**Product**
A training bench with a small programmable arm that swings, lifts, reaches, turns its wrist and grips by air. It moves round workpieces between stations.

**Who needs it and why**
Vocational schools teach wiring, programming and pneumatics on it. Specialist dealers deliver it complete and set it up in a classroom.

**Goals**
- Swing, lift and reach stop anywhere that a student programs; two wrist positions are enough.
- Workpieces land in their places on 100 cycles in a row.
- Students connect the controller's signals with the school's 4 mm safety leads.
- Teachers rearrange the stations with hand tools.

**Targets**
- Payload: 1 kg
- Swing: at least 240 degrees, at 45 degrees/s
- Lift: at least 250 mm, at 50 mm/s
- Reach: at least 230 mm of travel, at 50 mm/s
- Wrist: at least 180 degrees, to turn a part over
- Mass: under 100 kg, complete
- Size with the arm parked: through a 900 mm door, at most 1.5 m long and 1.65 m high

**Constraints**
- Single-phase 220 V, 50 Hz, European sockets; 720 W for everything.
- Classrooms have no compressed air, so the bench brings its own.
- An emergency stop cuts the drives until someone resets it. Neither the arm nor a held part may fall, then or in a power cut.
- Beginners will drive axes into their ends. That must do no damage.

**Volume and maker**
- 100 a year, built to order.
- The maker is a small machining and sheet-metal shop. It has no budget for moulds or casting patterns, and one fitter builds each bench.

# The design

## What the arm has to carry

The payload weighs 9.8 N. I allow about 8 kg for everything that rises: carriage, arm, hand and payload. The lift therefore holds 80 N. At full reach the grip centre is 514 mm from the column, so the payload alone tips the column with 5 N m. With the arm's own overhang I design for 15 N m.

For the swing I allow 0.8 kg m² at full reach, of which the payload is 1 × 0.51² = 0.26. Reaching 45 degrees/s (0.785 rad/s) in 0.3 s takes 0.8 × 0.785 / 0.3 = 2.1 N m.

## Stopping anywhere, and staying there

Air cylinders would suit a pneumatics lesson, but a plain cylinder stops only at its ends. Swing, lift and reach therefore get stepper motors. Air keeps the two jobs that need only end positions: wrist and grip.

The lift could run on a toothed belt. Over a pulley of 10 mm radius, 80 N asks 0.8 N m just to hang still. A 16 x 5 ball screw asks 80 × 0.005 / 2π = 0.064 N m. The screw runs back under load, so the lift motor carries a spring-applied brake of 0.6 N m, which holds 750 N. At 50 mm/s the screw turns at 600 rpm, where the 1.2 N m motor would still give about 500 N, and near standstill 1,000 N. In a crash that is far too much, so the lift's driver is set to 1 A, half the motor's current. About 250 N is left at speed, three times the load. The reach has the same size of screw and a 0.9 N m motor, for about 350 N.

## An arm that can pull back from the rack

A fixed beam with a running carriage is the obvious reach axis. The hand is 198 mm long from its mounting face to the grip centre. To grip 510 mm out along the arm's line, the beam would have to extend 312 mm. With the hand drawn back to 250 mm, the beam would still stick out past the grip.

So the whole arm slides. Bushings and nut stay in the carriage, while rods, screw, motor and hand travel together. The price is a tail that sweeps behind the column.

Both slides use two hardened 16 mm rods, 92 mm apart, in ball bushings 70 mm long. Taking the arm as a 475 mm cantilever on two rods, 1 kg sags it by 9.8 × 475³ / (3 × 205,000 × 6,434) = 0.27 mm. At the top of the lift the column leans 5,000 × 336 / (205,000 × 6,434) = 0.0013 rad, which adds 0.65 mm at the grip. A drop of 0.9 mm is harmless when setting a part down.

Bored sockets in the end plates fix the rods' spacing. On the carriage plate, a land 44 mm wide on each face does the same for the bushing blocks, which are pushed against its sides. The fitter needs no gauge for either.

## Swinging with a harness inside

A 0.9 N m motor cannot give 2.1 N m directly. An 18-tooth pinion on a 126-tooth wheel, module 1, gives 7:1 and about 4.5 N m at speed. With 1,600 steps a motor turn, one step is 0.26 mm at the stations' radius of 465 mm; the gears' free play is 0.44 mm.

The wheel is keyed to a steel spindle in two 6006 bearings with centres 21 mm apart. The 15 N m puts 15 / 0.021 = 714 N on each, a light load for that size. A 51106 thrust bearing carries the weight.

The spindle is hollow, with a 20 mm bore for three cables and four air tubes. About a metre of this harness lies in the base as a loose coil of some 2¾ turns. It takes 135 degrees each way by winding and unwinding, so no slip ring or rotary air joint is needed. Above the turntable, one cable chain serves the lift and another the reach.

## Landing the part every time

The workpiece is 24 mm across and its places are bored 25 mm. The shelf's seat has a 3 mm lead-in and the nests 4 mm, well above step and play together. Between their pads, open fingers stand 28.9 mm apart, which leaves 2.4 mm a side. The shelf's seat and the post's nest lie on one 465 mm circle, so a first program needs no change of reach between them.

Each finger presses with 42 N through a vee with 45 degree flanks, so each of the four rubber pads presses with 42 / (2 × cos 45°) = 30 N. Holding 1 kg needs a friction coefficient of only 9.8 / 119 = 0.08. The jaws' stroke ends at a diameter of about 23.3 mm, so thinner parts need other fingers.

## A table that teachers can rearrange

A flat plate with tapped holes would tie the stations to its holes. The top is six extruded planks, each with four lengthwise T-slots 23 mm apart, and everything on it is held by M6 slot nuts. Legs and rails are 30 x 30 slotted profile, joined by M8 screws into tapped cores.

## Wiring that beginners can get wrong

Twenty-four safety sockets form two groups: twelve for the start button, stop signal, sensors and valves, twelve for the controller. The six limit switches keep fixed wires, so a wrong lead cannot remove them. The bench's mains stays inside one box with a screwed lid; the compressor has its own plug.

The stop button acts on a two-channel safety relay, which cuts drivers and valves while the controller stays on. The lift brake closes, relays on the interface board (drawn here without its components) short the swing motor's windings, and a non-return valve keeps air in the gripper. Without air the wrist could turn under an off-centre part, so a twin pilot-operated non-return valve on its solenoid valve shuts its air in.

The bought compressor has a 9 litre tank at 8 bar and stands under the table. A regulator brings the air down to 5 bar.

## What a hundred a year allows

Most plates, and the blocks, are milled from 6061, round parts turned, and covers and cases laser-cut and folded from sheet. Profiles are sawn and tapped. Seats that must line up are bored in one set-up. Motors, screws, bearings, air units, chains and controls are bought.

## Building and servicing it

The frame comes first. The slot nuts go into the top before its second end rail closes it. The swing drive is built under its deck, then dropped onto four pillars. The carriage goes over the column rods, and the arm rods pass through from the front. Each slide is run to its motor's end before its rod supports and ball nut are tightened, so that they settle in line.

Four cable plugs and four air unions part the arm from the bench. The swing motor leaves sideways with its pinion on.

## Check against the brief

- **Payload 1 kg:** met by calculation: the lift gives 250 N for a load of 80 N, and the pads need a friction coefficient of 0.08; grip to be tested.
- **Swing:** met, 270 degrees between stops, with switches just inside them, once the arm is raised clear of rack and post. Speed to be tested under load.
- **Lift and reach:** met, 280 and 260 mm. Speeds to be tested under load. They ask the PLC for 50 / 5 × 1,600 = 16,000 steps a second on each slide, so its order must name that rate.
- **Wrist:** met, 270 degrees, with an adjustable stop.
- **Stopping anywhere:** met on all three axes, in steps of 0.26 mm at the stations for the swing and 5 / 1,600 = 0.003 mm for the slides.
- **100 cycles in a row:** to be tested.
- **4 mm leads:** partly met. The start button, stop signal, home switch, reed switches and valves are patched; the limit switches and the motors' step signals keep fixed wires. The motors' six signals need twelve more sockets and a larger console. A swapped lead could then run one motor while the program watches another's switch, so a locked part of the program stops all three as any limit switch trips, and then lets them only creep until it is free again. Fixed limit switches are a question for the buyer.
- **Rearranging:** met. Two M6 screws hold the rack to the table and two hold each post; a hex key loosens them.
- **Size, arm parked:** met with the fence's panels off. 750 mm wide, 1,252 mm long (about 1.3 m with hose and cord) and 1,472 mm high.
- **Mass:** estimated at 80 kg without the fence, which must stay under 20 kg. Round a sweep over a metre wide that may be too little: the fence's weight is to be worked out before it is chosen, and the bench weighed with it.
- **Power:** 720 W by the ratings, so without margin: 550 W for the compressor and about 170 W for the 150 W supply at 88% efficiency. To be measured; if it is more, the compressor must be a smaller one.
- **Own air:** met, with 8 bar in the tank for the 5 bar that wrist and gripper use.
- **Emergency stop:** met for the drives and the lift, whose brake holds 750 N against 80 N; missed for a held part in a long stop or power cut. How long the gripper holds its air is to be tested, but trapped air leaks in the end, so the gripper must be a type that a spring alone keeps closed on 1 kg. At a friction coefficient of 0.3 that takes 9.8 × cos 45° / (2 × 0.3) = 12 N on each finger. The spring needs room behind the piston, so the hand's length has to be worked out again. The wrist is held at its stop by the air shut in. That leaks too, so in a long stop or power cut it may still turn, but slowly. A tube that comes off frees it at once. Stopped in mid-turn, it turns on until the air on both sides balances; how far is to be tested. The wrist therefore needs a lock that closes without air, whose size and place are to be worked out.
- **Driving into the ends:** not yet shown to do no damage. Switches, rubber buffers and a sleeved stop pin are there; repeated stalls are to be tested. The buffers sit 46 mm off the screw, so the reach's 700 N twists its slide with 32 N m, twice what I design for. Slides and rod clamps must be worked out for that.
- **Volume and tooling:** no moulds or patterns, but planks and box need extrusion dies unless a stock section fits; cost and fitting time not costed. Before release the sections must be found or the dies priced, and both sums done.

Some weak spots remain. The steppers run without encoders, so a blocked axis loses its place and must be homed. Rack and post stand inside the arm's circle, and only the program keeps it off them. With the arm's weight, the lift would press down on them with 1.1 kN at its motor's full current. At the 1 A set it is still 580 N, which would tip the column with 580 × 0.465 = 270 N m, eighteen times what I design for, so such a crash can do damage. The column must be worked out for that force. Its spindle bearings would each take 270 / 0.021 = 12.9 kN, above the 8.3 kN or so that a 6006 bears at rest, so they must be larger or further apart, or the force limited. With the lift fully down, the hand's tubes pass 3 mm above the touch panel, and they dip lower while the wrist turns. At full reach the hand passes more than 250 mm beyond the table's left edge. There is no fence, and near standstill the reach can push with 700 N and the lift press down with 580 N, so the school needs a marked clear zone and a risk assessment. Neither keeps a hand out: the bench needs a fence round the arm's sweep, in panels that pass the door, with its gate switch on the safety relay. Touch panel and console must stand outside it.

Open points, not yet in the model below:

- Holding up release: fence, places of panel and console, gripper, wrist lock, the column's check and its bearings, the end stops' check, the extra sockets, the PLC's step rate, the extruded sections, cost and fitting time.
- Also holding it up: the buyer's answer on the fixed limit switches.

design.py (build123d, millimetres) builds the pieces and their assembly, and ends with product, the parts list, where each made piece names the folder of its shop programs. Its other words: bodies: what moves as one, the first standing still; joins: how the copies of a body hold; joints: a tree, each at 0 in the pose drawn; stops: copies that meet at the end of a range; loops: pins that close a linkage; couples: gears, screws, belts and cables; cables: drawn only; order: each copy with the way it comes from, and how far; show: about six seconds of the product at work; yearly: how many are made in a year; spec: the ratings, loads, sizes and flows of such a product; drives: what moves each axis; tools: tool points with their payload; unit: two parts of one bought reducer or screw. Part 1 of 5:

FILE: design.py
"""Manipulator training bench: a cylindrical arm (swing, lift, reach, wrist, gripper) on a slotted table, with rack, controls and compressor."""
import math
from functools import cache

from build123d import *


# ---------------------------------------------------------------- threads and directions
PITCH = {3: 0.5, 4: 0.7, 5: 0.8, 6: 1, 8: 1.25}
CLEARANCE = {3: 3.4, 4: 4.5, 5: 5.5, 6: 6.6, 8: 9}
TAP_DRILL = {3: 2.5, 4: 3.3, 5: 4.2, 6: 5, 8: 6.8}
KEY_SIZE = {3: 2.5, 4: 3, 5: 4, 6: 5, 8: 6}
SINK = 2.24  # ISO 10642 head, in diameters
LEAD_IN = 0.5
DOWN, RIGHT, LEFT, BACK, FRONT = Rot(180, 0, 0), Rot(0, 90, 0), Rot(0, -90, 0), Rot(-90, 0, 0), Rot(90, 0, 0)
STANDING, HANGING = (Align.CENTER, Align.CENTER, Align.MIN), (Align.CENTER, Align.CENTER, Align.MAX)


def corners(x, y):
    return [(-x, -y), (x, -y), (x, y), (-x, y)]


def polar(r, angle):
    return (r * math.cos(math.radians(angle)), r * math.sin(math.radians(angle)))


def diagonals(r):
    return [polar(r, 45 + 90 * k) for k in range(4)]


# ---------------------------------------------------------------- bench
WIDTH, LENGTH, TOP = 750, 1250, 750
BAR = 30  # 30 x 30 profile, slot 8
SLOT = [(4.1, 0), (4.1, 2.2), (8.25, 2.2), (8.25, 5), (4.25, 9)]  # half width, depth
SLOT_PITCH, PLANK_PITCH, PLANK_PORT, PLANK_WALL = 23, 115, 46, 2
PLANK_SEAM = 0.5  # takes up the extrusion's tolerance in width
PLANK_W = PLANK_PITCH - PLANK_SEAM
RAIL_L, CAP_T = LENGTH - 2 * BAR, 3
END_RAIL_L = WIDTH - 2 * CAP_T
JOINT_BORE, JOINT_DEPTH, PORT_THREAD = 14.5, 9, 24  # seat of an M8 button head, thread in the core
LEG_X, FOOT_H, STRETCHER_Z, LOW_RAIL_Z = 308, 25, 603, 135
LEG_L, CROSS_RAIL_L = TOP - BAR - FOOT_H, 2 * LEG_X - BAR
RAIL_Z, SIDE_X = TOP - BAR / 2, (WIDTH - BAR) / 2
PLANK_X = [(k - 2.5) * PLANK_PITCH for k in range(6)]
PORT_X = sorted([x + s * PLANK_PORT for x in PLANK_X for s in (-1, 1)] + [-SIDE_X, SIDE_X])

# ---------------------------------------------------------------- rack, posts, nests
RACK_X, RACK_Y, UPRIGHT_PITCH, UPRIGHT_L = -SLOT_PITCH, 48, 16 * SLOT_PITCH, 262
UPRIGHT_X = [RACK_X - UPRIGHT_PITCH / 2, RACK_X + UPRIGHT_PITCH / 2]
SHELF_L, SHELF_W, SHELF_T = 406, 46, 10
SHELF_TOP = TOP + UPRIGHT_L + SHELF_T
NEST_X, NEST_D = 122, 44
TALL_NEST, MID_NEST, LOW_NEST = (32, 10), (20, 10), (10, 6)  # height, depth of the pocket
WORK_D, WORK_H = 24, 39
SEAT_D, SEAT_DEPTH, SEAT_LEAD, NEST_LEAD = 25, 5, 3, 4  # shelf and nests funnel the workpiece to within 0.5
SIGN_W, SIGN_H, SIGN_T, SIGN_GAP, SIGN_NOTCH = 394, 254, 3, 6, (28, 32)
SIGN_HOLES = [(s * UPRIGHT_PITCH / 2, y) for s in (-1, 1) for y in (60, 230)]
ANGLE_LEG, ANGLE_T, ANGLE_W, ANGLE_HOLE, GUSSET_T = 35, 4, 28, 20, 3  # corner brackets behind the uprights
FLANGE_D, FLANGE_T, FLANGE_R = 66, 8, 24
POST_AT, SHORT_POST_AT, SHORT_POST_L = (10 * SLOT_PITCH, 192), (-13.5 * SLOT_PITCH, 75), 155
FLANGE_TURNS = [math.degrees(math.acos(SLOT_PITCH / FLANGE_R)), math.degrees(math.acos(SLOT_PITCH / 2 / FLANGE_R))]  # both screws fall on slots
REGULATOR_Z, REGULATOR_W, REGULATOR_OUT, REGULATOR_SCREW_Z, REGULATOR_NECK = 845, 27, 20, 900, 22  # it hangs in its own bracket

# ---------------------------------------------------------------- swing base
COLUMN_AT, SWING_POSE = (-5 * SLOT_PITCH, 504), -16
BASE_W, BASE_T, BASE_BOLTS = 210, 8, corners(4 * SLOT_PITCH, 62)
PILLAR_W, PILLAR_L, PILLAR_AT, PILLAR_HOLES = 16, 88, 95, (24, 64)
DECK_W, DECK_T = 2 * PILLAR_AT + PILLAR_W, 12
DECK_Z = TOP + BASE_T + PILLAR_L
COVER_T, COVER_H, COVER_SEAM, GROMMET_HOLE = 1.5, PILLAR_L + DECK_T, 0.5, 26
INLET_X, INLET_D, INLET_Z, UNION_D, UNION_Z = (66, 33, 0, -33), 20, 68, 10, 40  # the rear cover's GX20 sockets, and the air unions under them
COIL_R, COIL_Z, HARNESS_CLIP_AT, HARNESS_CLIP_EYE = (86, 47), 767, (-97, 14), 11  # the slack of the harness lies wound on the base plate
STOP_R, STOP_D, STOP_SLEEVE_D, STOP_GROOVE, STOP_DEPTH, STOP_SWEEP = 80, 8, 14, 16, 6, 135
HOME_R, SWITCH_SWEEP = 62, 137
SWING_SWITCHES = [polar(HOME_R, 270 + a) for a in (0, SWITCH_SWEEP, -SWITCH_SWEEP)]  # home, and one at each end that trips 2 degrees before the stop
HOUSING_D, HOUSING_FLANGE_D, HOUSING_FLANGE_T, HOUSING_L, HOUSING_BOLT_R, HOUSING_END_R = 72, 100, 8, 43, 44, 32
SPINDLE_D, SPINDLE_BORE, SPINDLE_FLANGE_D, SPINDLE_FLANGE_T, SPINDLE_L, SPINDLE_THREAD, SPINDLE_BOLT_R = 30, 20, 60, 8, 82, 11, 25
MAIN_BEARING, THRUST_BEARING, SPACER_L = (30, 55, 13), (30, 47, 11), 8  # 6006, 51106
THRUST_Z = DECK_Z - 2
SPINDLE_Z = THRUST_Z + THRUST_BEARING[2]
UPPER_BEARING_Z = DECK_Z - 7 - MAIN_BEARING[2]
LOWER_BEARING_Z = UPPER_BEARING_Z - SPACER_L - MAIN_BEARING[2]
MODULE, WHEEL_TEETH, PINION_TEETH, BACKLASH = 1, 126, 18, 0.03  # 0.44 of free play at the rack
CENTRES = MODULE * (WHEEL_TEETH + PINION_TEETH) / 2
WHEEL_FACE, WHEEL_L, WHEEL_HUB_D = 8, 23, 38
PINION_FACE, PINION_L, PINION_HUB_D, PINION_SCREW_Z, PINION_BORE, SHAFT_FLAT = 9, 16.5, 15, 12.7, 8, 3.5
WHEEL_Z = LOWER_BEARING_Z - WHEEL_L
PINION_Z = WHEEL_Z - (PINION_FACE - WHEEL_FACE) / 2
KEY_W, KEY_H, KEY_L, KEYWAY_DEPTH, KEY_Z = 8, 5, 16, 3, -60  # DIN 6885-3, low form
BRACKET_T, BRACKET_W, BRACKET_L, BRACKET_X, BRACKET_GATE = 6, 80, 142, 31, 17
BRACKET_SPIGOT, BRACKET_SPIGOT_R, BRACKET_BORE = 1.7, MAIN_BEARING[1] / 2 - 0.02, 49
BRACKET_Z = DECK_Z - HOUSING_L - BRACKET_T
MOTOR_ROOM, MOTOR_ROOM_DEPTH, MOTOR_ROOM_R = 60, 10, 7  # under the deck; the motor lifts off its pilot and leaves sideways with its pinion
TURNTABLE_D, TURNTABLE_T, TURNTABLE_RECESS, CABLE_SLOT = 200, 12, 2, (20, 52)
TURNTABLE_Z = SPINDLE_Z + SPINDLE_FLANGE_T - TURNTABLE_RECESS
FOOT_PLATE_Z = TURNTABLE_Z + TURNTABLE_T

# ---------------------------------------------------------------- the two rod slides
ROD_D, ROD_AT, COLUMN_SPAN, ARM_SPAN, ROD_THREAD = 16, 46, 432, 367, 16
ROD_SEAT, ROD_SOCKET, END_SOCKET = ROD_D + 0.02, 6, 5  # bored sockets set the rods' spacing at both ends
PLATE_W, PLATE_L, END_PLATE_T, FOOT_PLATE_T, FRONT_PLATE_T, PLATE_CORNER = 50, 140, 10, 15, 12, 3
COLUMN_Z = FOOT_PLATE_Z + FOOT_PLATE_T
SUPPORT_H, SUPPORT_FLANGE, SUPPORT_HOLES = 16, 8, corners(20, ROD_AT)  # SHF16
FIXED_BEARING, FLOATING_BEARING = (12, 28, 8), (10, 26, 8)  # 6001, 6000
FLOATING_SEAT, FLOATING_LIP, TAIL_ROOM = 8.8, 22.5, 12.5
CUP_D, CUP_T, CUP_SPIGOT_D, CUP_SEAT, CUP_BOLT_R, LIP_D = 50, 12, 34, 7, 21, 24.5
CUP_NIP = 0.4  # the flange stands off the plate, so that its screws clamp the outer rings
LEAD, NUT_BOLT_R, NUT_BODY, NUT_BORE = 5, 19, (28, 32), 28.6  # SFU1605; it floats in its bore until its flange is tightened
SPACER_D, SPACER_AT, LIFT_SPACER_L, REACH_SPACER_L = 10, corners(18.5, 33.5), 60, 45
SPACER_SPIGOT, SPACER_SEAT, SPACER_THREAD = (7.94, 1.5), (8, 1.7), 9.5
MOTOR_W, MOTOR_PILOT, MOTOR_HOLES, LIFT_MOTOR_L, REACH_MOTOR_L = 57, 38.1, corners(23.57, 23.57), 76, 51  # NEMA 23
MOTOR_PLATE = (58, 88, 6)
BRAKE_L, MOTOR_SOCKETS = 20, (LIFT_MOTOR_L - 9, REACH_MOTOR_L - 15)  # the lift motor's brake lies under its rear cap
LIFT_MOTOR_Z, REACH_MOTOR_Z = [END_PLATE_T + length + MOTOR_PLATE[2] for length in (LIFT_SPACER_L, REACH_SPACER_L)]
BUSHING, BUSHING_GROOVES = (16, 28, 70), (53, 1.6, 27)  # LM16LUU; its grooves: over the flanks, width, diameter
BLOCK_L, BLOCK_W, BLOCK_BASE, BLOCK_TOP = 49.6, 48, 26, 17
BLOCK_HOLES, BLOCK_SEAT = corners(19, 18), (7.5, 4.5)
NUT_BLOCK_W, NUT_BLOCK_TOP, NUT_BLOCK_HOLES, NUT_SIDE_HOLES = 40, 25, [(-14.5, 23), (14.5, 23)], [(-18, 19.5), (-18, 27.5)]
CARRIAGE_W, CARRIAGE_T, CARRIAGE_SKIRT, TRAY_HOLES = 140, 8, 15, (-5, 45)
LAND_W, LAND_H, LIFT_LAND, REACH_LAND = 2 * ROD_AT - BLOCK_W, 1, (-75, 14), (-25, 52)  # the bushing blocks lie against their sides, the nut blocks on them
NUT_BLOCK_BASE = BLOCK_BASE - LAND_H
ARM_Z, ARM_X, ARM_FRONT = 1031, 2 * BLOCK_BASE + CARRIAGE_T, -105
LIFT_BLOCK_Z, LIFT_NUT_Z, REACH_NUT_Y = -50, -18, 20  # from the arm's axis and the column's
SWING_RANGE, LIFT_RANGE, REACH_RANGE, WRIST_RANGE, JAW_TRAVEL = (-STOP_SWEEP - SWING_POSE, STOP_SWEEP - SWING_POSE), (-37, 243), (-65, 195), (-270, 0), 8
BUFFER_D, BUFFER_T = 24, 5
CLAMP_T, CLAMP_W, CLAMP_NOSE, CLAMP_TAIL, CLAMP_SLIT, CLAMP_SCREW_X, CLAMP_CORNER = 8, 28, 22, 26, 1.5, -17, 3
SENSOR_AT = (15, -15)
SENSOR_D, SENSOR_L, SENSOR_GAP, SENSOR_NUT = 8, 22, 1.5, 3  # the gap to the steel flag as the buffer is met: a switch trips 1 to 1.5 sooner, and a stalled motor takes 1.1 more
FLAG_T, FLAG_BORE, FLAG_TIPS, FLAG_HOLES, FLAG_SCREW_Z, FLAG_SCREW_HEAD = 2, 34, -8, [(21, -9), (21, 9)], -80, 2.2
SENSOR_BLOCK, SENSOR_BLOCK_AT, SENSOR_BLOCK_HOLES, SENSOR_BLOCK_EYE = (44, 14, 48), (16, 83), [(-16, 0), (-2, 0)], (14, 41)

# ---------------------------------------------------------------- hand
ROTARY, ROTARY_HOLES, ROTARY_TOP = (50, 92, 34), [(0, -30), (0, 30)], 47
ADAPTER_D, ADAPTER_T, ADAPTER_PILOT, ADAPTER_HOLES, GRIPPER_HOLES = 46, 10, 16, [(0, -18), (0, 18)], [(-16, 0), (16, 0)]
GRIPPER, GUIDE = (42, 27, 42), (56, 16, 9.5)
JAW_Z = ROTARY_TOP + ADAPTER_T + GRIPPER[2] + GUIDE[2] + 0.5
JAW_IN, JAW_OUT, JAW_L, JAW_HOLES = 15, 23, 22, (8, 17)
GRIPPER_BORE, JAW_PIN = 20, (12.5, 32)  # the piston's wedge has a slot at 45 degrees for each jaw's pin
FINGER_L, FINGER_H, FINGER_OUT, FINGER_TIP, GRIP_Y = 105, 20, 30, 23, 89
VEE_DEPTH, VEE_FLAT, VEE_SLOPE, PAD, PAD_FROM = 6.5, 4.4, 45, (7, 18, 1), 8.2  # steep enough to centre on rubber flanks
VEE_APEX = JAW_IN + VEE_DEPTH + VEE_FLAT * math.tan(math.radians(VEE_SLOPE))
JUNCTION, JUNCTION_WALL, JUNCTION_HOLES, JUNCTION_LID_HOLES = (35, 35, 18), 2, [(-8, 11.5), (8, 11.5)], [(-13, -1), (13, -1)]
NOSE_JUNCTION_Y, TURNTABLE_JUNCTION = -18, Pos(-52, 45) * Rot(0, 0, -90)
MAST_HOLES, NOSE_SENSOR_AT = [(-9, 62), (9, 62)], (-SENSOR_AT[0], SENSOR_AT[1] - ROD_AT)

# ---------------------------------------------------------------- cable chains
LINK, LINK_W, LINK_H, TAB_L, TAB_HOLES, TAB_FLOOR, STRAP_T, STRAP_W = 20, 24, 14, 28, (13, 22), 3.4, 3, 30
LIFT_CHAIN_X = -54
LIFT_CHAIN = [90] * 7 + [90 + 180 * k / 7 for k in range(1, 7)] + [270] * 6  # heading of each link, from the carriage
MAST_SLOPE = 7
REACH_CHAIN = [0] * 6 + [31 * k for k in range(1, 6)] + [180 + MAST_SLOPE] * 12
LIFT_ROLLS, REACH_ROLLS = (0, 14), (1, 13)  # every link is hinged, but only the pins between these pass through the bend; the other links count as one with their end
LINK_BEND = (-0.5, 45)  # back stop and bend stop: the straight runs carry themselves
CROWN = {"lift chain": 9, "reach chain": 7}  # the pin in each bend at which the chain's two runs meet


def pins(y, z, headings):
    out = [(y, z)]
    for a in headings:
        dy, dz = polar(LINK, a)
        out.append((out[-1][0] + dy, out[-1][1] + dz))
    return out


LIFT_PINS = pins((NUT_BLOCK_W - LINK_H) / 2, 1030, LIFT_CHAIN)
REACH_PINS = pins(40, ARM_Z + CARRIAGE_W / 2 + STRAP_T + LINK_H / 2, REACH_CHAIN)
POST_Y = LIFT_PINS[-1][0] - LINK_H / 2
POST_HOLES = [(LIFT_CHAIN_X, -68), (LIFT_CHAIN_X, -50)]

# ---------------------------------------------------------------- controls
PANEL_AT, PANEL_TILT, PANEL_L, PANEL_W, SHEET_T, SHEET_R = (14, 622, 918), 34, 206, 225, 1.5, 2
SCREEN, SCREEN_CUT, SCREEN_X, SCREEN_DEPTH, SCREEN_BACK = (150, 204, 6), (138, 192), 106, 20, (100, 150, 28)  # 7 inch panel, 204 x 150 x 34
PANEL_HEEL, PANEL_FOOT_X, PANEL_FOOT_W, PANEL_FOOT_T, PANEL_BACK_L, PANEL_SCREW_X, PANEL_SCREW_Z = 79, 5 * SLOT_PITCH, 60, 2, 160, 20, 16
PANEL_BOLTS, CLINCH_HOLE = [(-SLOT_PITCH, -60), (SLOT_PITCH, 60)], 5.4
BOX_AT, BOX, BOX_WALL, BOX_CORNER, BOX_PORTS, LID_T = (7.5 * SLOT_PITCH, 860), (155, 80, 80), 2.5, 5, corners(71.5, 34), 2
BOX_FOOT, BOX_BOLT_X, BOX_GROMMET_X = (100, 24), 1.5 * SLOT_PITCH, 54
BOARD, BOARD_X, BOARD_HOLES, STANDOFF_D, STANDOFF_L = (84, 60, 1.6), -4, corners(37.5, 25.5), 4.2, 8
TERMINAL_X, TERMINAL_PITCH, BOARD_TERMINALS = 36, 5.08, (-14.5, 6)  # supply, windings
CONSOLE_AT, CONSOLE, CONSOLE_FOOT = (6 * SLOT_PITCH, 1090), (290, 110, 45), 22
CONSOLE_BOLTS = corners(5 * SLOT_PITCH, CONSOLE[1] / 2 + 13)
SOCKETS = [(-42 + 24 * i, 28 * j) for j in (-1, 0, 1) for i in range(8)]
SOCKET_HOLE, BUTTON_HOLE, STOP_AT, BUTTONS_AT, CONSOLE_INLET = 12, 22.3, (-118, 0), [(-74, -30), (-74, 8)], (30, 20)
CONTROL_AT, CONTROL = (-8 * SLOT_PITCH, 985), (310, 420, 6)
CONTROL_BOLTS, DIN_L, DIN_AT, DUCT_L, DUCT_Y = corners(6 * SLOT_PITCH, 200), 180, [(55, -100), (60, 72)], 290, (-180, -17, 160)
DRIVER, DRIVER_AT = (34, 118, 76), [(x, 72) for x in (-130, -90, -50)]  # swing, reach, lift
MAINS_BOX, MAINS_WALL, MAINS_LID_HOLES, MAINS_INLET = (196, 126, 54), 2, corners(80, 57), (-46, 16)
BREAKER_W, SUPPLY_W, SHOULDER_Z, NOSE_W = 36, 105, 51.5, 45  # DIN 43880: only the units' noses come through the lid
DUMP_AT, MANIFOLD_AT, VALVE_HOLES = (-130, -88), (-80, -88), [(-19, 0), (19, 0)]
EARTH_AT, FRAME_EARTH_AT = [(45, -153), (-4 * SLOT_PITCH, -201)], (-12 * SLOT_PITCH, 715)  # the mains earth, and both ends of the lead that bonds the table
CORD_D, CORD_CLIP_AT, CORD_EYE = 7, (-SIDE_X, 1130), (12, 5)
DIN_HOLES = [(x + s * 80, y) for x, y in DIN_AT for s in (-1, 1)]
DUCT_HOLES = [(s * 120, y) for y in DUCT_Y for s in (-1, 1)]
DRIVER_HOLES = [(x, y + s * 55) for x, y in DRIVER_AT for s in (-1, 1)]
AIR_HOLES = [(x + u, y + v) for x, y in (DUMP_AT, MANIFOLD_AT) for u, v in VALVE_HOLES]
COMPRESSOR_X, TANK_R, TANK_Z, TANK_Y, PUMP_R, PUMP_Z, HEAD_Y = -200, 92, 128, (150, 520), 62, 292, (146, 306)
TANK_FEET, PUMP_FEET = [(x, y + 330) for x, y in corners(66, 112)], [(x, y + 235) for x, y in corners(50, 60)]
FOOT_PAD_H, MOUNT_Z, MOUNT_H, CASE_L, GRIP_END, SWITCH_AT, FILTER_AT = 20, 214, 24, 86, (-62, 290, 446), (0, 462, 262), (-36, HEAD_Y[0] - 46, PUMP_Z + 88)


# ================================================================ features
def broken(points):
    """A lathe profile of (r, z); a third number chamfers that corner."""
    out = []
    for before, p, after in zip([points[-1], *points], points, [*points[1:], points[0]]):
        if len(p) == 2:
            out.append(p)
            continue
        for q in (before, after):
            share = p[2] / math.dist(p[:2], q[:2])
            out.append((p[0] + (q[0] - p[0]) * share, p[1] + (q[1] - p[1]) * share))
    return out


def half_section(points):
    return Plane.XZ * Face(Wire.make_polygon(broken(points)))


def turned(points):
    with BuildPart() as part:
        revolve(half_section(points), Axis.Z)
    return part.part


def cut(points):
    add(Solid.revolve(half_section(points), 360, Axis.Z), mode=Mode.SUBTRACT)


def plain_hole(d, depth):
    Cylinder(d / 2, depth, align=HANGING, mode=Mode.SUBTRACT)


def tapped_hole(m, depth):
    """A blind thread, drilled three pitches deeper."""
    r, floor = TAP_DRILL[m] / 2, depth + 3 * PITCH[m]
    cut([(0, 0), (m / 2, 0), (m / 2, -depth), (r, -depth), (r, -floor), (0, -floor - r * math.tan(math.radians(20)))])


def countersunk_hole(m, depth):
    r, head = CLEARANCE[m] / 2, SINK * m / 2
    cut([(0, 0), (head, 0), (r, r - head), (r, -depth), (0, -depth)])


def seat(d, depth, lead=LEAD_IN):
    """A bored seat with a lead-in."""
    cut([(0, 0), (d / 2 + lead, 0), (d / 2, -lead), (d / 2, -depth), (0, -depth)])


def on(z, points, way=Rot()):
    return [Pos(x, y, z) * way for x, y in points]


def fold(start, end, angle, t, r, sheet=Plane.XY):
    """Bends the sheet that lies right of the edge start-end, up if the angle is positive. Gives the flange's plane: x along the edge, y outward."""
    a, b = sheet.from_local_coords(start), sheet.from_local_coords(end)
    edge = Plane(a, b - a, sheet.z_dir)
    axis = Axis(edge.from_local_coords((0, 0, t + r if angle > 0 else -r)), edge.x_dir * math.copysign(1, angle))
    add(Solid.revolve(Face(Wire.make_polygon([a, b, b + edge.z_dir * t, a + edge.z_dir * t])), abs(angle), axis))
    tip = Face.make_rect(1, 1, edge).rotate(axis, abs(angle))
    return Plane(tip.center(), edge.x_dir, tip.normal_at())


# ================================================================ bench
def slot_points(x, top):
    return [(x + w, top - d) for w, d in SLOT] + [(x - w, top - d) for w, d in reversed(SLOT)]


@cache
def bar_section():
    with BuildSketch() as section:
        RectangleRounded(BAR, BAR, 2)
        with PolarLocations(0, 4):
            Polygon(*reversed(slot_points(0, BAR / 2)), align=None, mode=Mode.SUBTRACT)
        Circle(TAP_DRILL[8] / 2, mode=Mode.SUBTRACT)
    return section.sketch


@cache
def plank_section():
    edge, top = PLANK_W / 2, BAR / 2
    floor, roof = PLANK_WALL - top, top - SLOT[-1][1] - PLANK_WALL
    rib = (SLOT_PITCH - PLANK_WALL) / 2
    with BuildSketch() as section:
        Rectangle(PLANK_W, BAR)
        with GridLocations(SLOT_PITCH, 1, 4, 1):
            Polygon(*reversed(slot_points(0, top)), align=None, mode=Mode.SUBTRACT)
        with Locations((-PLANK_PITCH / 2, top), (PLANK_PITCH / 2, top)):  # half a groove at each seam
            Rectangle(2 * SLOT[0][0], 14, mode=Mode.SUBTRACT)
        with Locations((-PLANK_PORT, 0), (PLANK_PORT, 0)):
            Circle(TAP_DRILL[8] / 2, mode=Mode.SUBTRACT)
        with GridLocations(SLOT_PITCH, 1, 3, 1):  # chambers
            Polygon((-rib, floor), (rib, floor), (rib, roof), (6.4, roof), (1.3, roof + 5), (-1.3, roof + 5), (-6.4, roof), (-rib, roof), align=None, mode=Mode.SUBTRACT)
        with Locations((-35, floor), (35, floor)):
            Rectangle(9, roof - floor, align=(Align.CENTER, Align.MIN), mode=Mode.SUBTRACT)
        with Locations((-PLANK_PORT, floor), (PLANK_PORT, floor)):
            Rectangle(2 * (edge - PLANK_WALL - PLANK_PORT), 6.5, align=(Align.CENTER, Align.MIN), mode=Mode.SUBTRACT)
    return section.sketch


def tap_ports(length, ports=((0, 0),)):
    with Locations(*on(length, ports), *on(0, ports, DOWN)):
        plain_hole(8, PORT_THREAD)


def joint_hole():
    plain_hole(JOINT_BORE, JOINT_DEPTH)
    plain_hole(CLEARANCE[8], BAR)


def tapped_bar(length):
    with BuildPart() as part:
        extrude(bar_section(), length)
        tap_ports(length)
    return part.part


def make_plank():
    with BuildPart() as part:
        extrude(plank_section(), RAIL_L)
        tap_ports(RAIL_L, [(-PLANK_PORT, 0), (PLANK_PORT, 0)])
    return part.part


def make_long_rail():
    return tapped_bar(RAIL_L)


def make_upright():
    return tapped_bar(UPRIGHT_L)


def make_short_post():
    return tapped_bar(SHORT_POST_L)


def make_end_rail():
    with BuildPart() as part:
        extrude(bar_section(), END_RAIL_L)
        with Locations(*[Pos(0, -BAR / 2, END_RAIL_L / 2 + x) * FRONT for x in PORT_X], *[Pos(-BAR / 2, 0, END_RAIL_L / 2 + x) * LEFT for x in (-LEG_X, LEG_X)]):
            joint_hole()
    return part.part


def make_cross_rail():
    with BuildPart() as part:
        add(tapped_bar(CROSS_RAIL_L))
        with Locations(Pos(0, -BAR / 2, CROSS_RAIL_L / 2) * FRONT):
            joint_hole()
    return part.part


def make_right_leg():
    with BuildPart() as part:
        add(tapped_bar(LEG_L))
        with Locations(Pos(0, -BAR / 2, STRETCHER_Z - FOOT_H) * FRONT, Pos(BAR / 2, 0, LOW_RAIL_Z - FOOT_H) * RIGHT):
            joint_hole()
    return part.part


def make_left_leg():
    with BuildPart() as part:
        add(mirror(make_right_leg(), Plane.YZ, mode=Mode.PRIVATE))
    return part.part


# ================================================================ rack and posts
def make_shelf():
    with BuildPart() as part:
        Box(SHELF_L, SHELF_W, SHELF_T, align=STANDING)
        fillet(part.edges().filter_by(Axis.Z), 2)
        with Locations(*on(SHELF_T, [(x - RACK_X, 0) for x in UPRIGHT_X])):
            countersunk_hole(8, SHELF_T)
        with Locations(*on(SHELF_T, [(-NEST_X, 0), (NEST_X, 0)])):
            plain_hole(5, SHELF_T)
        with Locations((0, 0, SHELF_T)):
            seat(SEAT_D, SEAT_DEPTH, SEAT_LEAD)
    return part.part


def make_sign():
    with BuildPart() as part:
        with BuildSketch():
            Rectangle(SIGN_W, SIGN_H, align=(Align.CENTER, Align.MIN))
            with Locations((-SIGN_W / 2, 0), (SIGN_W / 2, 0)):
                RectangleRounded(2 * SIGN_NOTCH[0], 2 * SIGN_NOTCH[1], 3, mode=Mode.SUBTRACT)
            with Locations(*SIGN_HOLES):
                Circle(4, mode=Mode.SUBTRACT)
        extrude(amount=SIGN_T)
    return part.part


FLANGE_PROFILE = [(CLEARANCE[8] / 2, 0, (SINK * 8 - CLEARANCE[8]) / 2), (FLANGE_D / 2, 0, 0.5), (FLANGE_D / 2, FLANGE_T, 1), (CLEARANCE[8] / 2, FLANGE_T)]


def make_post_flange():
    with BuildPart() as part:
        revolve(half_section(FLANGE_PROFILE), Axis.Z)
        with Locations((-FLANGE_R, 0, FLANGE_T), (FLANGE_R, 0, FLANGE_T)):
            plain_hole(CLEARANCE[6], FLANGE_T)
    return part.part


def nest_profile(size, m):
    high, deep = size
    r = CLEARANCE[m] / 2
    return [(r, 0), (NEST_D / 2, 0, 0.5), (NEST_D / 2, high, 0.8), (SEAT_D / 2, high, NEST_LEAD), (SEAT_D / 2, high - deep), (r, high - deep, SINK * m / 2 - r)]


def make_tall_nest():
    return turned(nest_profile(TALL_NEST, 8))


def make_mid_nest():
    return turned(nest_profile(MID_NEST, 5))


def make_low_nest():
    return turned(nest_profile(LOW_NEST, 5))


WORK_PROFILE = [(0, 0), (WORK_D / 2, 0, 0.5), (WORK_D / 2, WORK_H, 1), (0, WORK_H)]


def make_workpiece():
    return turned(WORK_PROFILE)


# ================================================================ swing base
def make_base_plate():
    with BuildPart() as part:
        with BuildSketch():
            RectangleRounded(BASE_W, BASE_W, 4)
        extrude(amount=BASE_T)
        with Locations(*on(BASE_T, BASE_BOLTS)):
            plain_hole(CLEARANCE[6], BASE_T)
        with Locations((*HARNESS_CLIP_AT, BASE_T)):
            plain_hole(4, BASE_T)
        with Locations(*on(0, corners(PILLAR_AT, PILLAR_AT), DOWN)):
            countersunk_hole(6, BASE_T)
    return part.part


def make_pillar():
    with BuildPart() as part:
        with BuildSketch():
            RectangleRounded(PILLAR_W, PILLAR_W, 2)
        extrude(amount=PILLAR_L)
        with Locations(Pos(0, 0, PILLAR_L), DOWN):
            tapped_hole(6, 14)
        with Locations(*[Pos(0, -PILLAR_W / 2, z) * FRONT for z in PILLAR_HOLES]):
            plain_hole(4, PILLAR_W)
    return part.part


def motor_room():
    """Open to the deck's edge."""
    with BuildSketch() as room:
        with Locations((CENTRES - MOTOR_ROOM / 2, 0)):
            RectangleRounded(MOTOR_ROOM + 2 * MOTOR_ROOM_R, MOTOR_ROOM, MOTOR_ROOM_R, align=(Align.MIN, Align.CENTER))
    return room.sketch


def make_deck():
    with BuildPart() as part:
        with BuildSketch():
            RectangleRounded(DECK_W, DECK_W, 2)
        extrude(amount=DECK_T)
        with BuildSketch(Plane.XY.offset(DECK_T)):  # the stop pin runs here
            SlotArc(Edge.make_circle(STOP_R, start_angle=180 - STOP_SWEEP, end_angle=180 + STOP_SWEEP), STOP_GROOVE)
        extrude(amount=-STOP_DEPTH, mode=Mode.SUBTRACT)
        extrude(motor_room(), MOTOR_ROOM_DEPTH, mode=Mode.SUBTRACT)
        with Locations(DOWN):
            seat(HOUSING_D, DECK_T)
        with Locations(*on(DECK_T, corners(PILLAR_AT, PILLAR_AT))):
            countersunk_hole(6, DECK_T)
        with Locations(*on(DECK_T, diagonals(HOUSING_BOLT_R))):
            countersunk_hole(5, DECK_T)
        with Locations(*on(DECK_T, SWING_SWITCHES)):
            plain_hole(SENSOR_D, DECK_T)
    return part.part


def base_cover(inlets):
    half = DECK_W / 2 - SHEET_R
    with BuildPart() as part:
        with BuildSketch():
            Rectangle(2 * half, COVER_H, align=(Align.CENTER, Align.MIN))
            with Locations(*[(x, y) for x in (-PILLAR_AT, PILLAR_AT) for y in PILLAR_HOLES]):
                Circle(CLEARANCE[4] / 2, mode=Mode.SUBTRACT)
            for d, z in inlets:
                with Locations(*[(-x, z) for x in INLET_X]):
                    Circle(d / 2 + 0.2, mode=Mode.SUBTRACT)
        extrude(amount=COVER_T)
        for start, end in (((-half, 0), (-half, COVER_H)), ((half, COVER_H), (half, 0))):
            with BuildSketch(fold(start, end, -90, COVER_T, SHEET_R)):
                Rectangle(COVER_H, half - COVER_SEAM, align=Align.MIN)
            extrude(amount=COVER_T)
    return part.part


def make_front_cover():
    return base_cover([])


def make_rear_cover():
    return base_cover([(INLET_D, INLET_Z), (UNION_D, UNION_Z)])


HOUSING_PROFILE = [
    (MAIN_BEARING[1] / 2, -HOUSING_L, LEAD_IN), (HOUSING_D / 2, -HOUSING_L, 0.5), (HOUSING_D / 2, -HOUSING_FLANGE_T), (HOUSING_FLANGE_D / 2, -HOUSING_FLANGE_T, 0.5),
    (HOUSING_FLANGE_D / 2, 0, 0.5), (HOUSING_D / 2 - 0.01, 0), (HOUSING_D / 2 - 0.01, 4, LEAD_IN), (THRUST_BEARING[1] / 2 + 0.25, 4, LEAD_IN),
    (THRUST_BEARING[1] / 2 + 0.25, -2), (17, -2), (17, -6), (24.5, -6), (24.5, -7), (MAIN_BEARING[1] / 2, -7)]
HOUSING_FLAT = CENTRES - MOTOR_W / 2 - 1


def make_spindle_housing():
    with BuildPart() as part:
        revolve(half_section(HOUSING_PROFILE), Axis.Z)
        with Locations((HOUSING_FLAT, 0)):  # room for the motor
            Box(HOUSING_FLANGE_D, HOUSING_FLANGE_D, HOUSING_FLANGE_T, align=(Align.MIN, Align.CENTER, Align.MAX), mode=Mode.SUBTRACT)
        with Locations(*on(0, diagonals(HOUSING_BOLT_R))):
            plain_hole(5, HOUSING_FLANGE_T)
        with Locations(*on(-HOUSING_L, diagonals(HOUSING_END_R), DOWN)):
            tapped_hole(4, 11)
    return part.part


SPINDLE_PROFILE = [(SPINDLE_BORE / 2, -SPINDLE_L, 1.5), (SPINDLE_D / 2, -SPINDLE_L, 1.2), (SPINDLE_D / 2, 0), (SPINDLE_FLANGE_D / 2 - 0.01, 0, 0.5),
                   (SPINDLE_FLANGE_D / 2 - 0.01, SPINDLE_FLANGE_T, LEAD_IN), (SPINDLE_BORE / 2, SPINDLE_FLANGE_T, 1.5)]


def make_spindle():
    with BuildPart() as part:
        revolve(half_section(SPINDLE_PROFILE), Axis.Z)
        with Locations(*on(SPINDLE_FLANGE_T, diagonals(SPINDLE_BOLT_R))):
            plain_hole(5, SPINDLE_FLANGE_T)
        with BuildSketch(Plane.YZ.offset(SPINDLE_D / 2)):
            with Locations((0, KEY_Z)):
                SlotOverall(KEY_L, KEY_W, rotation=90)
        extrude(amount=-KEYWAY_DEPTH, mode=Mode.SUBTRACT)
    return part.part


def ring_profile(bore, outside, length, edge=0.3):
    return [(bore / 2, 0, edge), (outside / 2, 0, edge), (outside / 2, length, edge), (bore / 2, length, edge)]


INNER_SPACER_PROFILE, OUTER_SPACER_PROFILE = ring_profile(SPINDLE_D + 0.2, 37, SPACER_L), ring_profile(49, MAIN_BEARING[1] - 0.2, SPACER_L)


def make_inner_spacer():
    return turned(INNER_SPACER_PROFILE)


def make_outer_spacer():
    return turned(OUTER_SPACER_PROFILE)


def gear_outline(teeth):
    """Involute teeth of 20 degrees, the first on +x."""
    pitch_r = MODULE * teeth / 2
    base_r, tip_r, root_r = pitch_r * math.cos(math.radians(20)), pitch_r + MODULE, pitch_r - 1.25 * MODULE

    def half_tooth(r):
        involute = [math.tan(a) - a for a in (math.radians(20), math.acos(min(base_r / r, 1)))]
        return math.degrees((math.pi * MODULE / 2 - BACKLASH) / 2 / pitch_r + involute[0] - involute[1])

    low = max(base_r, root_r + 0.3 * MODULE)
    edges = []
    for k in range(teeth):
        a = 360 * k / teeth
        foot = half_tooth(low) + math.degrees(0.15 * MODULE / root_r)
        for s in (-1, 1):
            flank = [polar(r, a + s * half_tooth(r)) for r in (low, (low + tip_r) / 2, tip_r)]
            edges += [Edge.make_line(polar(root_r, a + s * foot), flank[0]), Edge.make_three_point_arc(*flank)]
        edges.append(Edge.make_line(polar(tip_r, a - half_tooth(tip_r)), polar(tip_r, a + half_tooth(tip_r))))
        edges.append(Edge.make_line(polar(root_r, a + foot), polar(root_r, a + 360 / teeth - foot)))
    return Face(Wire(edges))


WHEEL_R, PINION_R = MODULE * (WHEEL_TEETH + 2) / 2, MODULE * (PINION_TEETH + 2) / 2
WHEEL_PROFILE = [(SPINDLE_D / 2, 0, LEAD_IN), (WHEEL_R, 0), (WHEEL_R, WHEEL_FACE), (WHEEL_HUB_D / 2, WHEEL_FACE), (WHEEL_HUB_D / 2, WHEEL_L, 0.5), (SPINDLE_D / 2, WHEEL_L, LEAD_IN)]
PINION_PROFILE = [(PINION_BORE / 2, 0, 0.3), (PINION_R, 0), (PINION_R, PINION_FACE), (PINION_HUB_D / 2, PINION_FACE), (PINION_HUB_D / 2, PINION_L, 0.5), (PINION_BORE / 2, PINION_L, 0.3)]
PINION_SCREWS = [Rot(0, 0, a) * Pos(PINION_HUB_D / 2, 0, PINION_SCREW_Z) * RIGHT for a in (0, 90)]  # a key reaches them under the bracket
KEYWAY_TO = SPINDLE_D / 2 - KEYWAY_DEPTH + KEY_H + 0.2


def make_swing_wheel():
    with BuildPart() as part:
        extrude(gear_outline(WHEEL_TEETH), WHEEL_L, dir=(0, 0, 1))
        add(turned([(r + (r == WHEEL_R), *rest) for r, *rest in WHEEL_PROFILE]), mode=Mode.INTERSECT)
        Box(KEYWAY_TO, KEY_W, WHEEL_L, align=(Align.MIN, Align.CENTER, Align.MIN), mode=Mode.SUBTRACT)
    return part.part


def make_swing_pinion():
    with BuildPart() as part:
        extrude(gear_outline(PINION_TEETH), PINION_L, dir=(0, 0, 1))
        add(turned([(r + (r == PINION_R), *rest) for r, *rest in PINION_PROFILE]), mode=Mode.INTERSECT)
        with Locations(*PINION_SCREWS):
            plain_hole(4, PINION_HUB_D / 2)
    return part.part


def bracket_outline():
    with BuildSketch() as outline:
        with Locations((BRACKET_X, 0)):
            RectangleRounded(BRACKET_L, BRACKET_W, 8)
    return outline.sketch


def make_motor_bracket():
    with BuildPart() as part:
        extrude(bracket_outline(), BRACKET_T)
        with Locations((0, 0, BRACKET_T)):  # pilots in the housing and keeps the lower bearing in
            Cylinder(BRACKET_SPIGOT_R, BRACKET_SPIGOT, align=STANDING)
        chamfer(part.edges().sort_by(Axis.Z)[-1], LEAD_IN)
        Hole(BRACKET_BORE / 2)
        with Locations((CENTRES, 0, BRACKET_T)):
            seat(MOTOR_PILOT, BRACKET_T)
            Box(MOTOR_W, BRACKET_GATE, BRACKET_T, align=(Align.MIN, Align.CENTER, Align.MAX), mode=Mode.SUBTRACT)
        with Locations(*on(0, diagonals(HOUSING_END_R), DOWN)):
            countersunk_hole(4, BRACKET_T)
        with Locations(*on(BRACKET_T, [(CENTRES + x, y) for x, y in MOTOR_HOLES])):
            plain_hole(4, BRACKET_T)
    return part.part


SENSOR_BLOCK_TAPS = [(SENSOR_BLOCK_AT[0] + x, SENSOR_BLOCK_AT[1] + y) for x, y in SENSOR_BLOCK_HOLES]


def make_turntable():
    with BuildPart() as part:
        with BuildSketch():
            Circle(TURNTABLE_D / 2)
            with Locations((-CABLE_SLOT[1] / 2, 0)):  # from the spindle's bore out under the foot plate
                SlotCenterToCenter(CABLE_SLOT[1], CABLE_SLOT[0], mode=Mode.SUBTRACT)
        extrude(amount=TURNTABLE_T)
        with Locations(DOWN):
            seat(SPINDLE_FLANGE_D, TURNTABLE_RECESS)
        with Locations(*on(TURNTABLE_T, diagonals(SPINDLE_BOLT_R))):
            countersunk_hole(5, TURNTABLE_T)
        with Locations(*on(TURNTABLE_T, SUPPORT_HOLES)):
            plain_hole(5, TURNTABLE_T)
        with Locations(*on(TURNTABLE_T, POST_HOLES + SENSOR_BLOCK_TAPS + SWING_SWITCHES[:1]), *[TURNTABLE_JUNCTION * p for p in on(TURNTABLE_T, JUNCTION_HOLES)]):
            plain_hole(4, TURNTABLE_T)
        with Locations((-STOP_R, 0, TURNTABLE_T)):
            seat(STOP_D - 0.02, TURNTABLE_T)
    return part.part


# ================================================================ rod slides
ROD_PLACES = [(0, -ROD_AT), (0, ROD_AT)]


def slide_plate():
    with BuildSketch() as outline:
        RectangleRounded(PLATE_W, PLATE_L, PLATE_CORNER)
    return outline.sketch


def make_foot_plate():
    with BuildPart() as part:
        extrude(slide_plate(), FOOT_PLATE_T)
        with Locations((0, 0, FOOT_PLATE_T)):  # blind: its floor keeps the turning screw off the harness
            plain_hole(FLOATING_LIP, TAIL_ROOM)
            seat(FLOATING_BEARING[1], FLOATING_SEAT)
        with Locations(*on(FOOT_PLATE_T, ROD_PLACES)):
            seat(ROD_SEAT, ROD_SOCKET)
        with Locations(*on(FOOT_PLATE_T, SUPPORT_HOLES)):
            plain_hole(CLEARANCE[5], FOOT_PLATE_T)
    return part.part


def make_end_plate():
    with BuildPart() as part:
        extrude(slide_plate(), END_PLATE_T)
        Hole(LIP_D / 2)
        with Locations(DOWN):
            seat(CUP_SPIGOT_D, CUP_SEAT)
        with Locations(*on(0, ROD_PLACES, DOWN)):
            seat(ROD_SEAT, END_SOCKET)
        with Locations(*on(END_PLATE_T, SUPPORT_HOLES)):
            plain_hole(5, END_PLATE_T)
        with Locations(*on(END_PLATE_T, SPACER_AT)):
            plain_hole(*SPACER_SEAT)
            plain_hole(CLEARANCE[4], END_PLATE_T)
        with Locations(*on(END_PLATE_T, diagonals(CUP_BOLT_R))):
            plain_hole(CLEARANCE[4], END_PLATE_T)
    return part.part


CUP_FLOOR = CUP_SEAT - 2 * FIXED_BEARING[2]
CUP_PROFILE = [(LIP_D / 2, -CUP_T, 0.5), (CUP_D / 2, -CUP_T, 0.5), (CUP_D / 2, -CUP_NIP, 0.3), (CUP_SPIGOT_D / 2 - 0.01, -CUP_NIP), (CUP_SPIGOT_D / 2 - 0.01, CUP_SEAT - 0.5, LEAD_IN),
               (FIXED_BEARING[1] / 2, CUP_SEAT - 0.5, LEAD_IN), (FIXED_BEARING[1] / 2, CUP_FLOOR), (LIP_D / 2, CUP_FLOOR)]


def make_bearing_cup():
    with BuildPart() as part:
        revolve(half_section(CUP_PROFILE), Axis.Z)
        with Locations(*on(0, diagonals(CUP_BOLT_R))):
            plain_hole(4, CUP_T)
    return part.part


COLUMN_ROD_L, ARM_ROD_L = [ROD_SOCKET + span + END_SOCKET for span in (COLUMN_SPAN, ARM_SPAN)]


def rod_profile(length):
    return [(0, 0), (ROD_D / 2, 0, 1), (ROD_D / 2, length, 1), (0, length)]


def make_column_rod():
    return turned(rod_profile(COLUMN_ROD_L))


def make_arm_rod():
    with BuildPart() as part:
        revolve(half_section(rod_profile(ARM_ROD_L)), Axis.Z)
        with Locations(DOWN):
            tapped_hole(6, ROD_THREAD)
    return part.part


def spacer_profile(length):
    r, high = SPACER_SPIGOT[0] / 2, SPACER_SPIGOT[1]
    return [(0, -high), (r, -high, 0.4), (r, 0), (SPACER_D / 2, 0, 0.2), (SPACER_D / 2, length, 0.2), (r, length), (r, length + high, 0.4), (0, length + high)]


def motor_spacer(length):
    with BuildPart() as part:
        revolve(half_section(spacer_profile(length)), Axis.Z)
        with Locations(Pos(0, 0, length + SPACER_SPIGOT[1]), Pos(0, 0, -SPACER_SPIGOT[1]) * DOWN):
            tapped_hole(4, SPACER_THREAD)
    return part.part


def make_lift_spacer():
    return motor_spacer(LIFT_SPACER_L)


def make_reach_spacer():
    return motor_spacer(REACH_SPACER_L)


def make_motor_plate():
    with BuildPart() as part:
        with BuildSketch():
            RectangleRounded(*MOTOR_PLATE[:2], 3)
        extrude(amount=MOTOR_PLATE[2])
        with Locations((0, 0, MOTOR_PLATE[2])):
            seat(MOTOR_PILOT, MOTOR_PLATE[2])
        with Locations(*on(0, SPACER_AT, DOWN)):
            plain_hole(*SPACER_SEAT)
            plain_hole(CLEARANCE[4], MOTOR_PLATE[2])
        with Locations(*on(MOTOR_PLATE[2], MOTOR_HOLES)):
            plain_hole(4, MOTOR_PLATE[2])
    return part.part


LIFT_BLOCK_TAPS = [(s * ROD_AT + y, LIFT_BLOCK_Z + z) for s in (-1, 1) for y, z in BLOCK_HOLES]
REACH_BLOCK_TAPS = [(z, s * ROD_AT + y) for s in (-1, 1) for y, z in BLOCK_HOLES]


def make_carriage_plate():
    with BuildPart() as part:
        with BuildSketch():
            with Locations((0, -CARRIAGE_SKIRT / 2)):
                RectangleRounded(CARRIAGE_W, CARRIAGE_W + CARRIAGE_SKIRT, 2)
        extrude(amount=CARRIAGE_T)
        with BuildSketch():
            with Locations((0, sum(LIFT_LAND) / 2)):
                RectangleRounded(LAND_W, LIFT_LAND[1] - LIFT_LAND[0], 2)
        extrude(amount=-LAND_H)
        with BuildSketch(Plane.XY.offset(CARRIAGE_T)):
            with Locations((sum(REACH_LAND) / 2, 0)):
                RectangleRounded(REACH_LAND[1] - REACH_LAND[0], LAND_W, 2)
        extrude(amount=LAND_H)
        with Locations(*on(CARRIAGE_T, LIFT_BLOCK_TAPS + REACH_BLOCK_TAPS)):
            plain_hole(4, CARRIAGE_T + LAND_H)
        with Locations(*on(CARRIAGE_T + LAND_H, [(y, LIFT_NUT_Z + z) for y, z in NUT_BLOCK_HOLES]), *on(0, [(REACH_NUT_Y + z, y) for y, z in NUT_BLOCK_HOLES], DOWN)):
            countersunk_hole(5, CARRIAGE_T + 2 * LAND_H)
        with Locations(*[Pos(x, CARRIAGE_W / 2, CARRIAGE_T / 2) * BACK for x in TRAY_HOLES], Pos(CARRIAGE_W / 2, FLAG_SCREW_Z, CARRIAGE_T / 2) * RIGHT):
            tapped_hole(4, 10.5)
    return part.part


def make_bushing_block():
    with BuildPart() as part:
        with BuildSketch(Plane.XY.offset(-BLOCK_L / 2)):
            with Locations(((BLOCK_BASE - BLOCK_TOP) / 2, 0)):
                Rectangle(BLOCK_BASE + BLOCK_TOP, BLOCK_W)
        extrude(amount=BLOCK_L)
        with Locations((0, 0, BLOCK_L / 2)):
            seat(BUSHING[1], BLOCK_L)
        with Locations(*[Pos(-BLOCK_TOP, y, z) * LEFT for y, z in BLOCK_HOLES]):
            plain_hole(*BLOCK_SEAT)
            plain_hole(CLEARANCE[4], BLOCK_BASE + BLOCK_TOP)
        with Locations(*on(BLOCK_L / 2, FLAG_HOLES), *on(-BLOCK_L / 2, FLAG_HOLES, DOWN)):
            tapped_hole(3, 7.5)
    return part.part


def make_switch_flag():
    """A steel horseshoe round the bushing's circlip: the switches do not see aluminium so far off."""
    with BuildPart() as part:
        with BuildSketch() as plan:
            with Locations((FLAG_TIPS, 0)):
                Rectangle(BLOCK_BASE - 0.5 - FLAG_TIPS, BLOCK_W, align=(Align.MIN, Align.CENTER))
            Circle(FLAG_BORE / 2, mode=Mode.SUBTRACT)
            fillet(plan.vertices(), 1)
            with Locations(*FLAG_HOLES):
                Circle(CLEARANCE[3] / 2, mode=Mode.SUBTRACT)
        extrude(amount=FLAG_T)
    return part.part


def make_nut_block():
    with BuildPart() as part:
        with BuildSketch():
            with Locations(((NUT_BLOCK_BASE - NUT_BLOCK_TOP) / 2, 0)):
                Rectangle(NUT_BLOCK_BASE + NUT_BLOCK_TOP, NUT_BLOCK_W)
        extrude(amount=NUT_BODY[1])
        fillet(part.edges().filter_by(Axis.Z).group_by(Axis.X)[0], 4)
        with Locations(DOWN):
            seat(NUT_BORE, NUT_BODY[1])
        with Locations(*on(0, diagonals(NUT_BOLT_R), DOWN)):
            tapped_hole(5, 11.5)
        with Locations(*[Pos(NUT_BLOCK_BASE, y, z) * RIGHT for y, z in NUT_BLOCK_HOLES]):
            tapped_hole(5, 12.5)
        with Locations(*[Pos(x, NUT_BLOCK_W / 2, z) * BACK for x, z in NUT_SIDE_HOLES]):
            tapped_hole(4, 10.5)
    return part.part


def clamp_outline():
    half, lobe = CLAMP_W / 2, SENSOR_AT[1] - 7
    with BuildSketch() as outline:
        Polygon((-CLAMP_TAIL, -half), (-4, -half), (10, lobe), (CLAMP_NOSE, lobe), (CLAMP_NOSE, half), (-CLAMP_TAIL, half), align=None)
        fillet(outline.vertices().sort_by_distance((-4, -half, 0))[1:], CLAMP_CORNER)
        fillet(outline.vertices().sort_by_distance((-4, -half, 0))[0], 8)
    return outline.sketch


def make_rod_clamp():
    with BuildPart() as part:
        extrude(clamp_outline(), CLAMP_T)
        Box(CLAMP_TAIL, CLAMP_SLIT, CLAMP_T, align=(Align.MAX, Align.CENTER, Align.MIN), mode=Mode.SUBTRACT)
        with Locations((0, 0, CLAMP_T)):
            seat(ROD_D, CLAMP_T)
        with Locations((*SENSOR_AT, CLAMP_T)):
            plain_hole(SENSOR_D, CLAMP_T)
        with Locations(Pos(CLAMP_SCREW_X, -CLAMP_W / 2, CLAMP_T / 2) * FRONT):
            plain_hole(CLEARANCE[4], CLAMP_W / 2)
            plain_hole(4, CLAMP_W)
    return part.part

def make_sensor_block():
    with BuildPart() as part:
        with BuildSketch():
            RectangleRounded(*SENSOR_BLOCK[:2], 1)
        extrude(amount=SENSOR_BLOCK[2])
        with Locations(*on(SENSOR_BLOCK[2], SENSOR_BLOCK_HOLES)):
            plain_hole(CLEARANCE[4], SENSOR_BLOCK[2])
        with Locations(Pos(SENSOR_BLOCK_EYE[0], -SENSOR_BLOCK[1] / 2, SENSOR_BLOCK_EYE[1]) * FRONT):
            plain_hole(SENSOR_D, SENSOR_BLOCK[1])
    return part.part


# ================================================================ hand
def make_front_plate():
    with BuildPart() as part:
        extrude(slide_plate(), -FRONT_PLATE_T)
        Hole(FLOATING_LIP / 2)
        with Locations(Pos(0, 0, -FRONT_PLATE_T) * DOWN):
            seat(FLOATING_BEARING[1], FLOATING_SEAT)
        with Locations(*on(-FRONT_PLATE_T, ROD_PLACES, DOWN)):
            seat(ROD_SEAT, ROD_SOCKET)
        with Locations(*ROD_PLACES):
            countersunk_hole(6, FRONT_PLATE_T)
        for d, points in ((6, ROTARY_HOLES), (4, MAST_HOLES), (SENSOR_D, [NOSE_SENSOR_AT])):
            with Locations(*points):
                plain_hole(d, FRONT_PLATE_T)
        with Locations(*[Pos(PLATE_W / 2, NOSE_JUNCTION_Y + y, -FRONT_PLATE_T / 2) * RIGHT for y, _ in JUNCTION_HOLES]):
            tapped_hole(4, 8)
    return part.part


ADAPTER_PROFILE = [(0, -2), (ADAPTER_PILOT / 2 - 0.02, -2, LEAD_IN), (ADAPTER_PILOT / 2 - 0.02, 0), (ADAPTER_D / 2, 0, 0.5), (ADAPTER_D / 2, ADAPTER_T, 0.5),
                   (ADAPTER_PILOT / 2 - 0.02, ADAPTER_T), (ADAPTER_PILOT / 2 - 0.02, ADAPTER_T + 2, LEAD_IN), (0, ADAPTER_T + 2)]


def make_gripper_adapter():
    with BuildPart() as part:
        revolve(half_section(ADAPTER_PROFILE), Axis.Z)
        with Locations(*on(ADAPTER_T, ADAPTER_HOLES)):
            plain_hole(CLEARANCE[4], ADAPTER_T)
        with Locations(*on(0, GRIPPER_HOLES, DOWN)):
            countersunk_hole(5, ADAPTER_T)
    return part.part


def make_finger():
    step, bow, mouth = JAW_L + 4, 62, VEE_FLAT + VEE_DEPTH / math.tan(math.radians(VEE_SLOPE))
    vee = [(JAW_IN, GRIP_Y + mouth), (JAW_IN + VEE_DEPTH, GRIP_Y + VEE_FLAT), (JAW_IN + VEE_DEPTH, GRIP_Y - VEE_FLAT), (JAW_IN, GRIP_Y - mouth)]
    with BuildPart() as part:
        with BuildSketch() as plan:
            with BuildLine():
                Polyline((FINGER_TIP, FINGER_L), (JAW_IN, FINGER_L), *vee, (JAW_IN, step), (JAW_OUT, step), (JAW_OUT, 1), (FINGER_OUT, 1), (FINGER_OUT, bow))
                TangentArc((FINGER_OUT, bow), (FINGER_TIP, FINGER_L), tangent=(0, 1))
            make_face()
            fillet([plan.vertices().sort_by_distance((*p, 0))[0] for p in ((JAW_OUT, step), *vee[1:3])], 3.5)
            fillet(plan.vertices().group_by(Axis.Y)[-1], 1.5)
        extrude(amount=FINGER_H / 2, both=True)
        with Locations(*[Pos(FINGER_OUT, y, 0) * RIGHT for y in JAW_HOLES]):
            plain_hole(CLEARANCE[4], FINGER_OUT - JAW_OUT)
    return part.part


def make_finger_pad():
    with BuildPart() as part:
        with BuildSketch():
            RectangleRounded(*PAD[:2], 1)
        extrude(amount=PAD[2])
    return part.part


# ================================================================ chain brackets
def angle_strap(first, second, first_holes, second_holes, angle=90):
    """An angle, its legs measured inside: the first lies under z = 0 toward -y, the second rises behind y = 0. Holes are (across, from the corner, d)."""
    setback = STRAP_T * math.tan(math.radians(angle / 2))
    with BuildPart() as part:
        flat = Plane.XY.offset(-STRAP_T)
        with BuildSketch(flat):
            with Locations((0, -setback)):
                Rectangle(STRAP_W, first - setback, align=(Align.CENTER, Align.MAX))
            for x, y, d in first_holes:
                with Locations((x, -y)):
                    Circle(d / 2, mode=Mode.SUBTRACT)
        extrude(amount=STRAP_T)
        with BuildSketch(fold((-STRAP_W / 2, -setback), (STRAP_W / 2, -setback), angle, STRAP_T, STRAP_T, flat)):
            Rectangle(STRAP_W, second - setback, align=Align.MIN)
            for x, y, d in second_holes:
                with Locations((STRAP_W / 2 + x, y - setback)):
                    Circle(d / 2, mode=Mode.SUBTRACT)
        extrude(amount=STRAP_T)
    return part.part


POST_Z = FOOT_PLATE_Z + STRAP_T
MAST_Y, MAST_TIP = ARM_FRONT - FRONT_PLATE_T, Vector(REACH_PINS[-1]) + Vector(polar(LINK_H / 2, 90 + MAST_SLOPE))  # its top leg lies on the chain's end bracket
MAST_RUN = (MAST_TIP.X - MAST_Y) / math.cos(math.radians(MAST_SLOPE))
MAST_Z = MAST_TIP.Y - polar(MAST_RUN, MAST_SLOPE)[1]


def make_chain_post():
    rise = LIFT_PINS[-1][1] - POST_Z
    return angle_strap(rise - 7, 40, [(0, rise - y, 3) for y in TAB_HOLES], [(0, y - POST_Y, CLEARANCE[4]) for _, y in POST_HOLES])


def make_chain_mast():
    drop = MAST_Z - ARM_Z
    return angle_strap(drop - 55, MAST_RUN - 7, [(x, drop - y, CLEARANCE[4]) for x, y in MAST_HOLES], [(0, MAST_RUN - y, 3) for y in TAB_HOLES], 90 - MAST_SLOPE)


LINK_PLATE_TAPS = [(LIFT_CHAIN_X, LIFT_PINS[0][1] - y - ARM_Z - LIFT_NUT_Z) for y in TAB_HOLES]
TRAY_X = BLOCK_BASE + CARRIAGE_T / 2
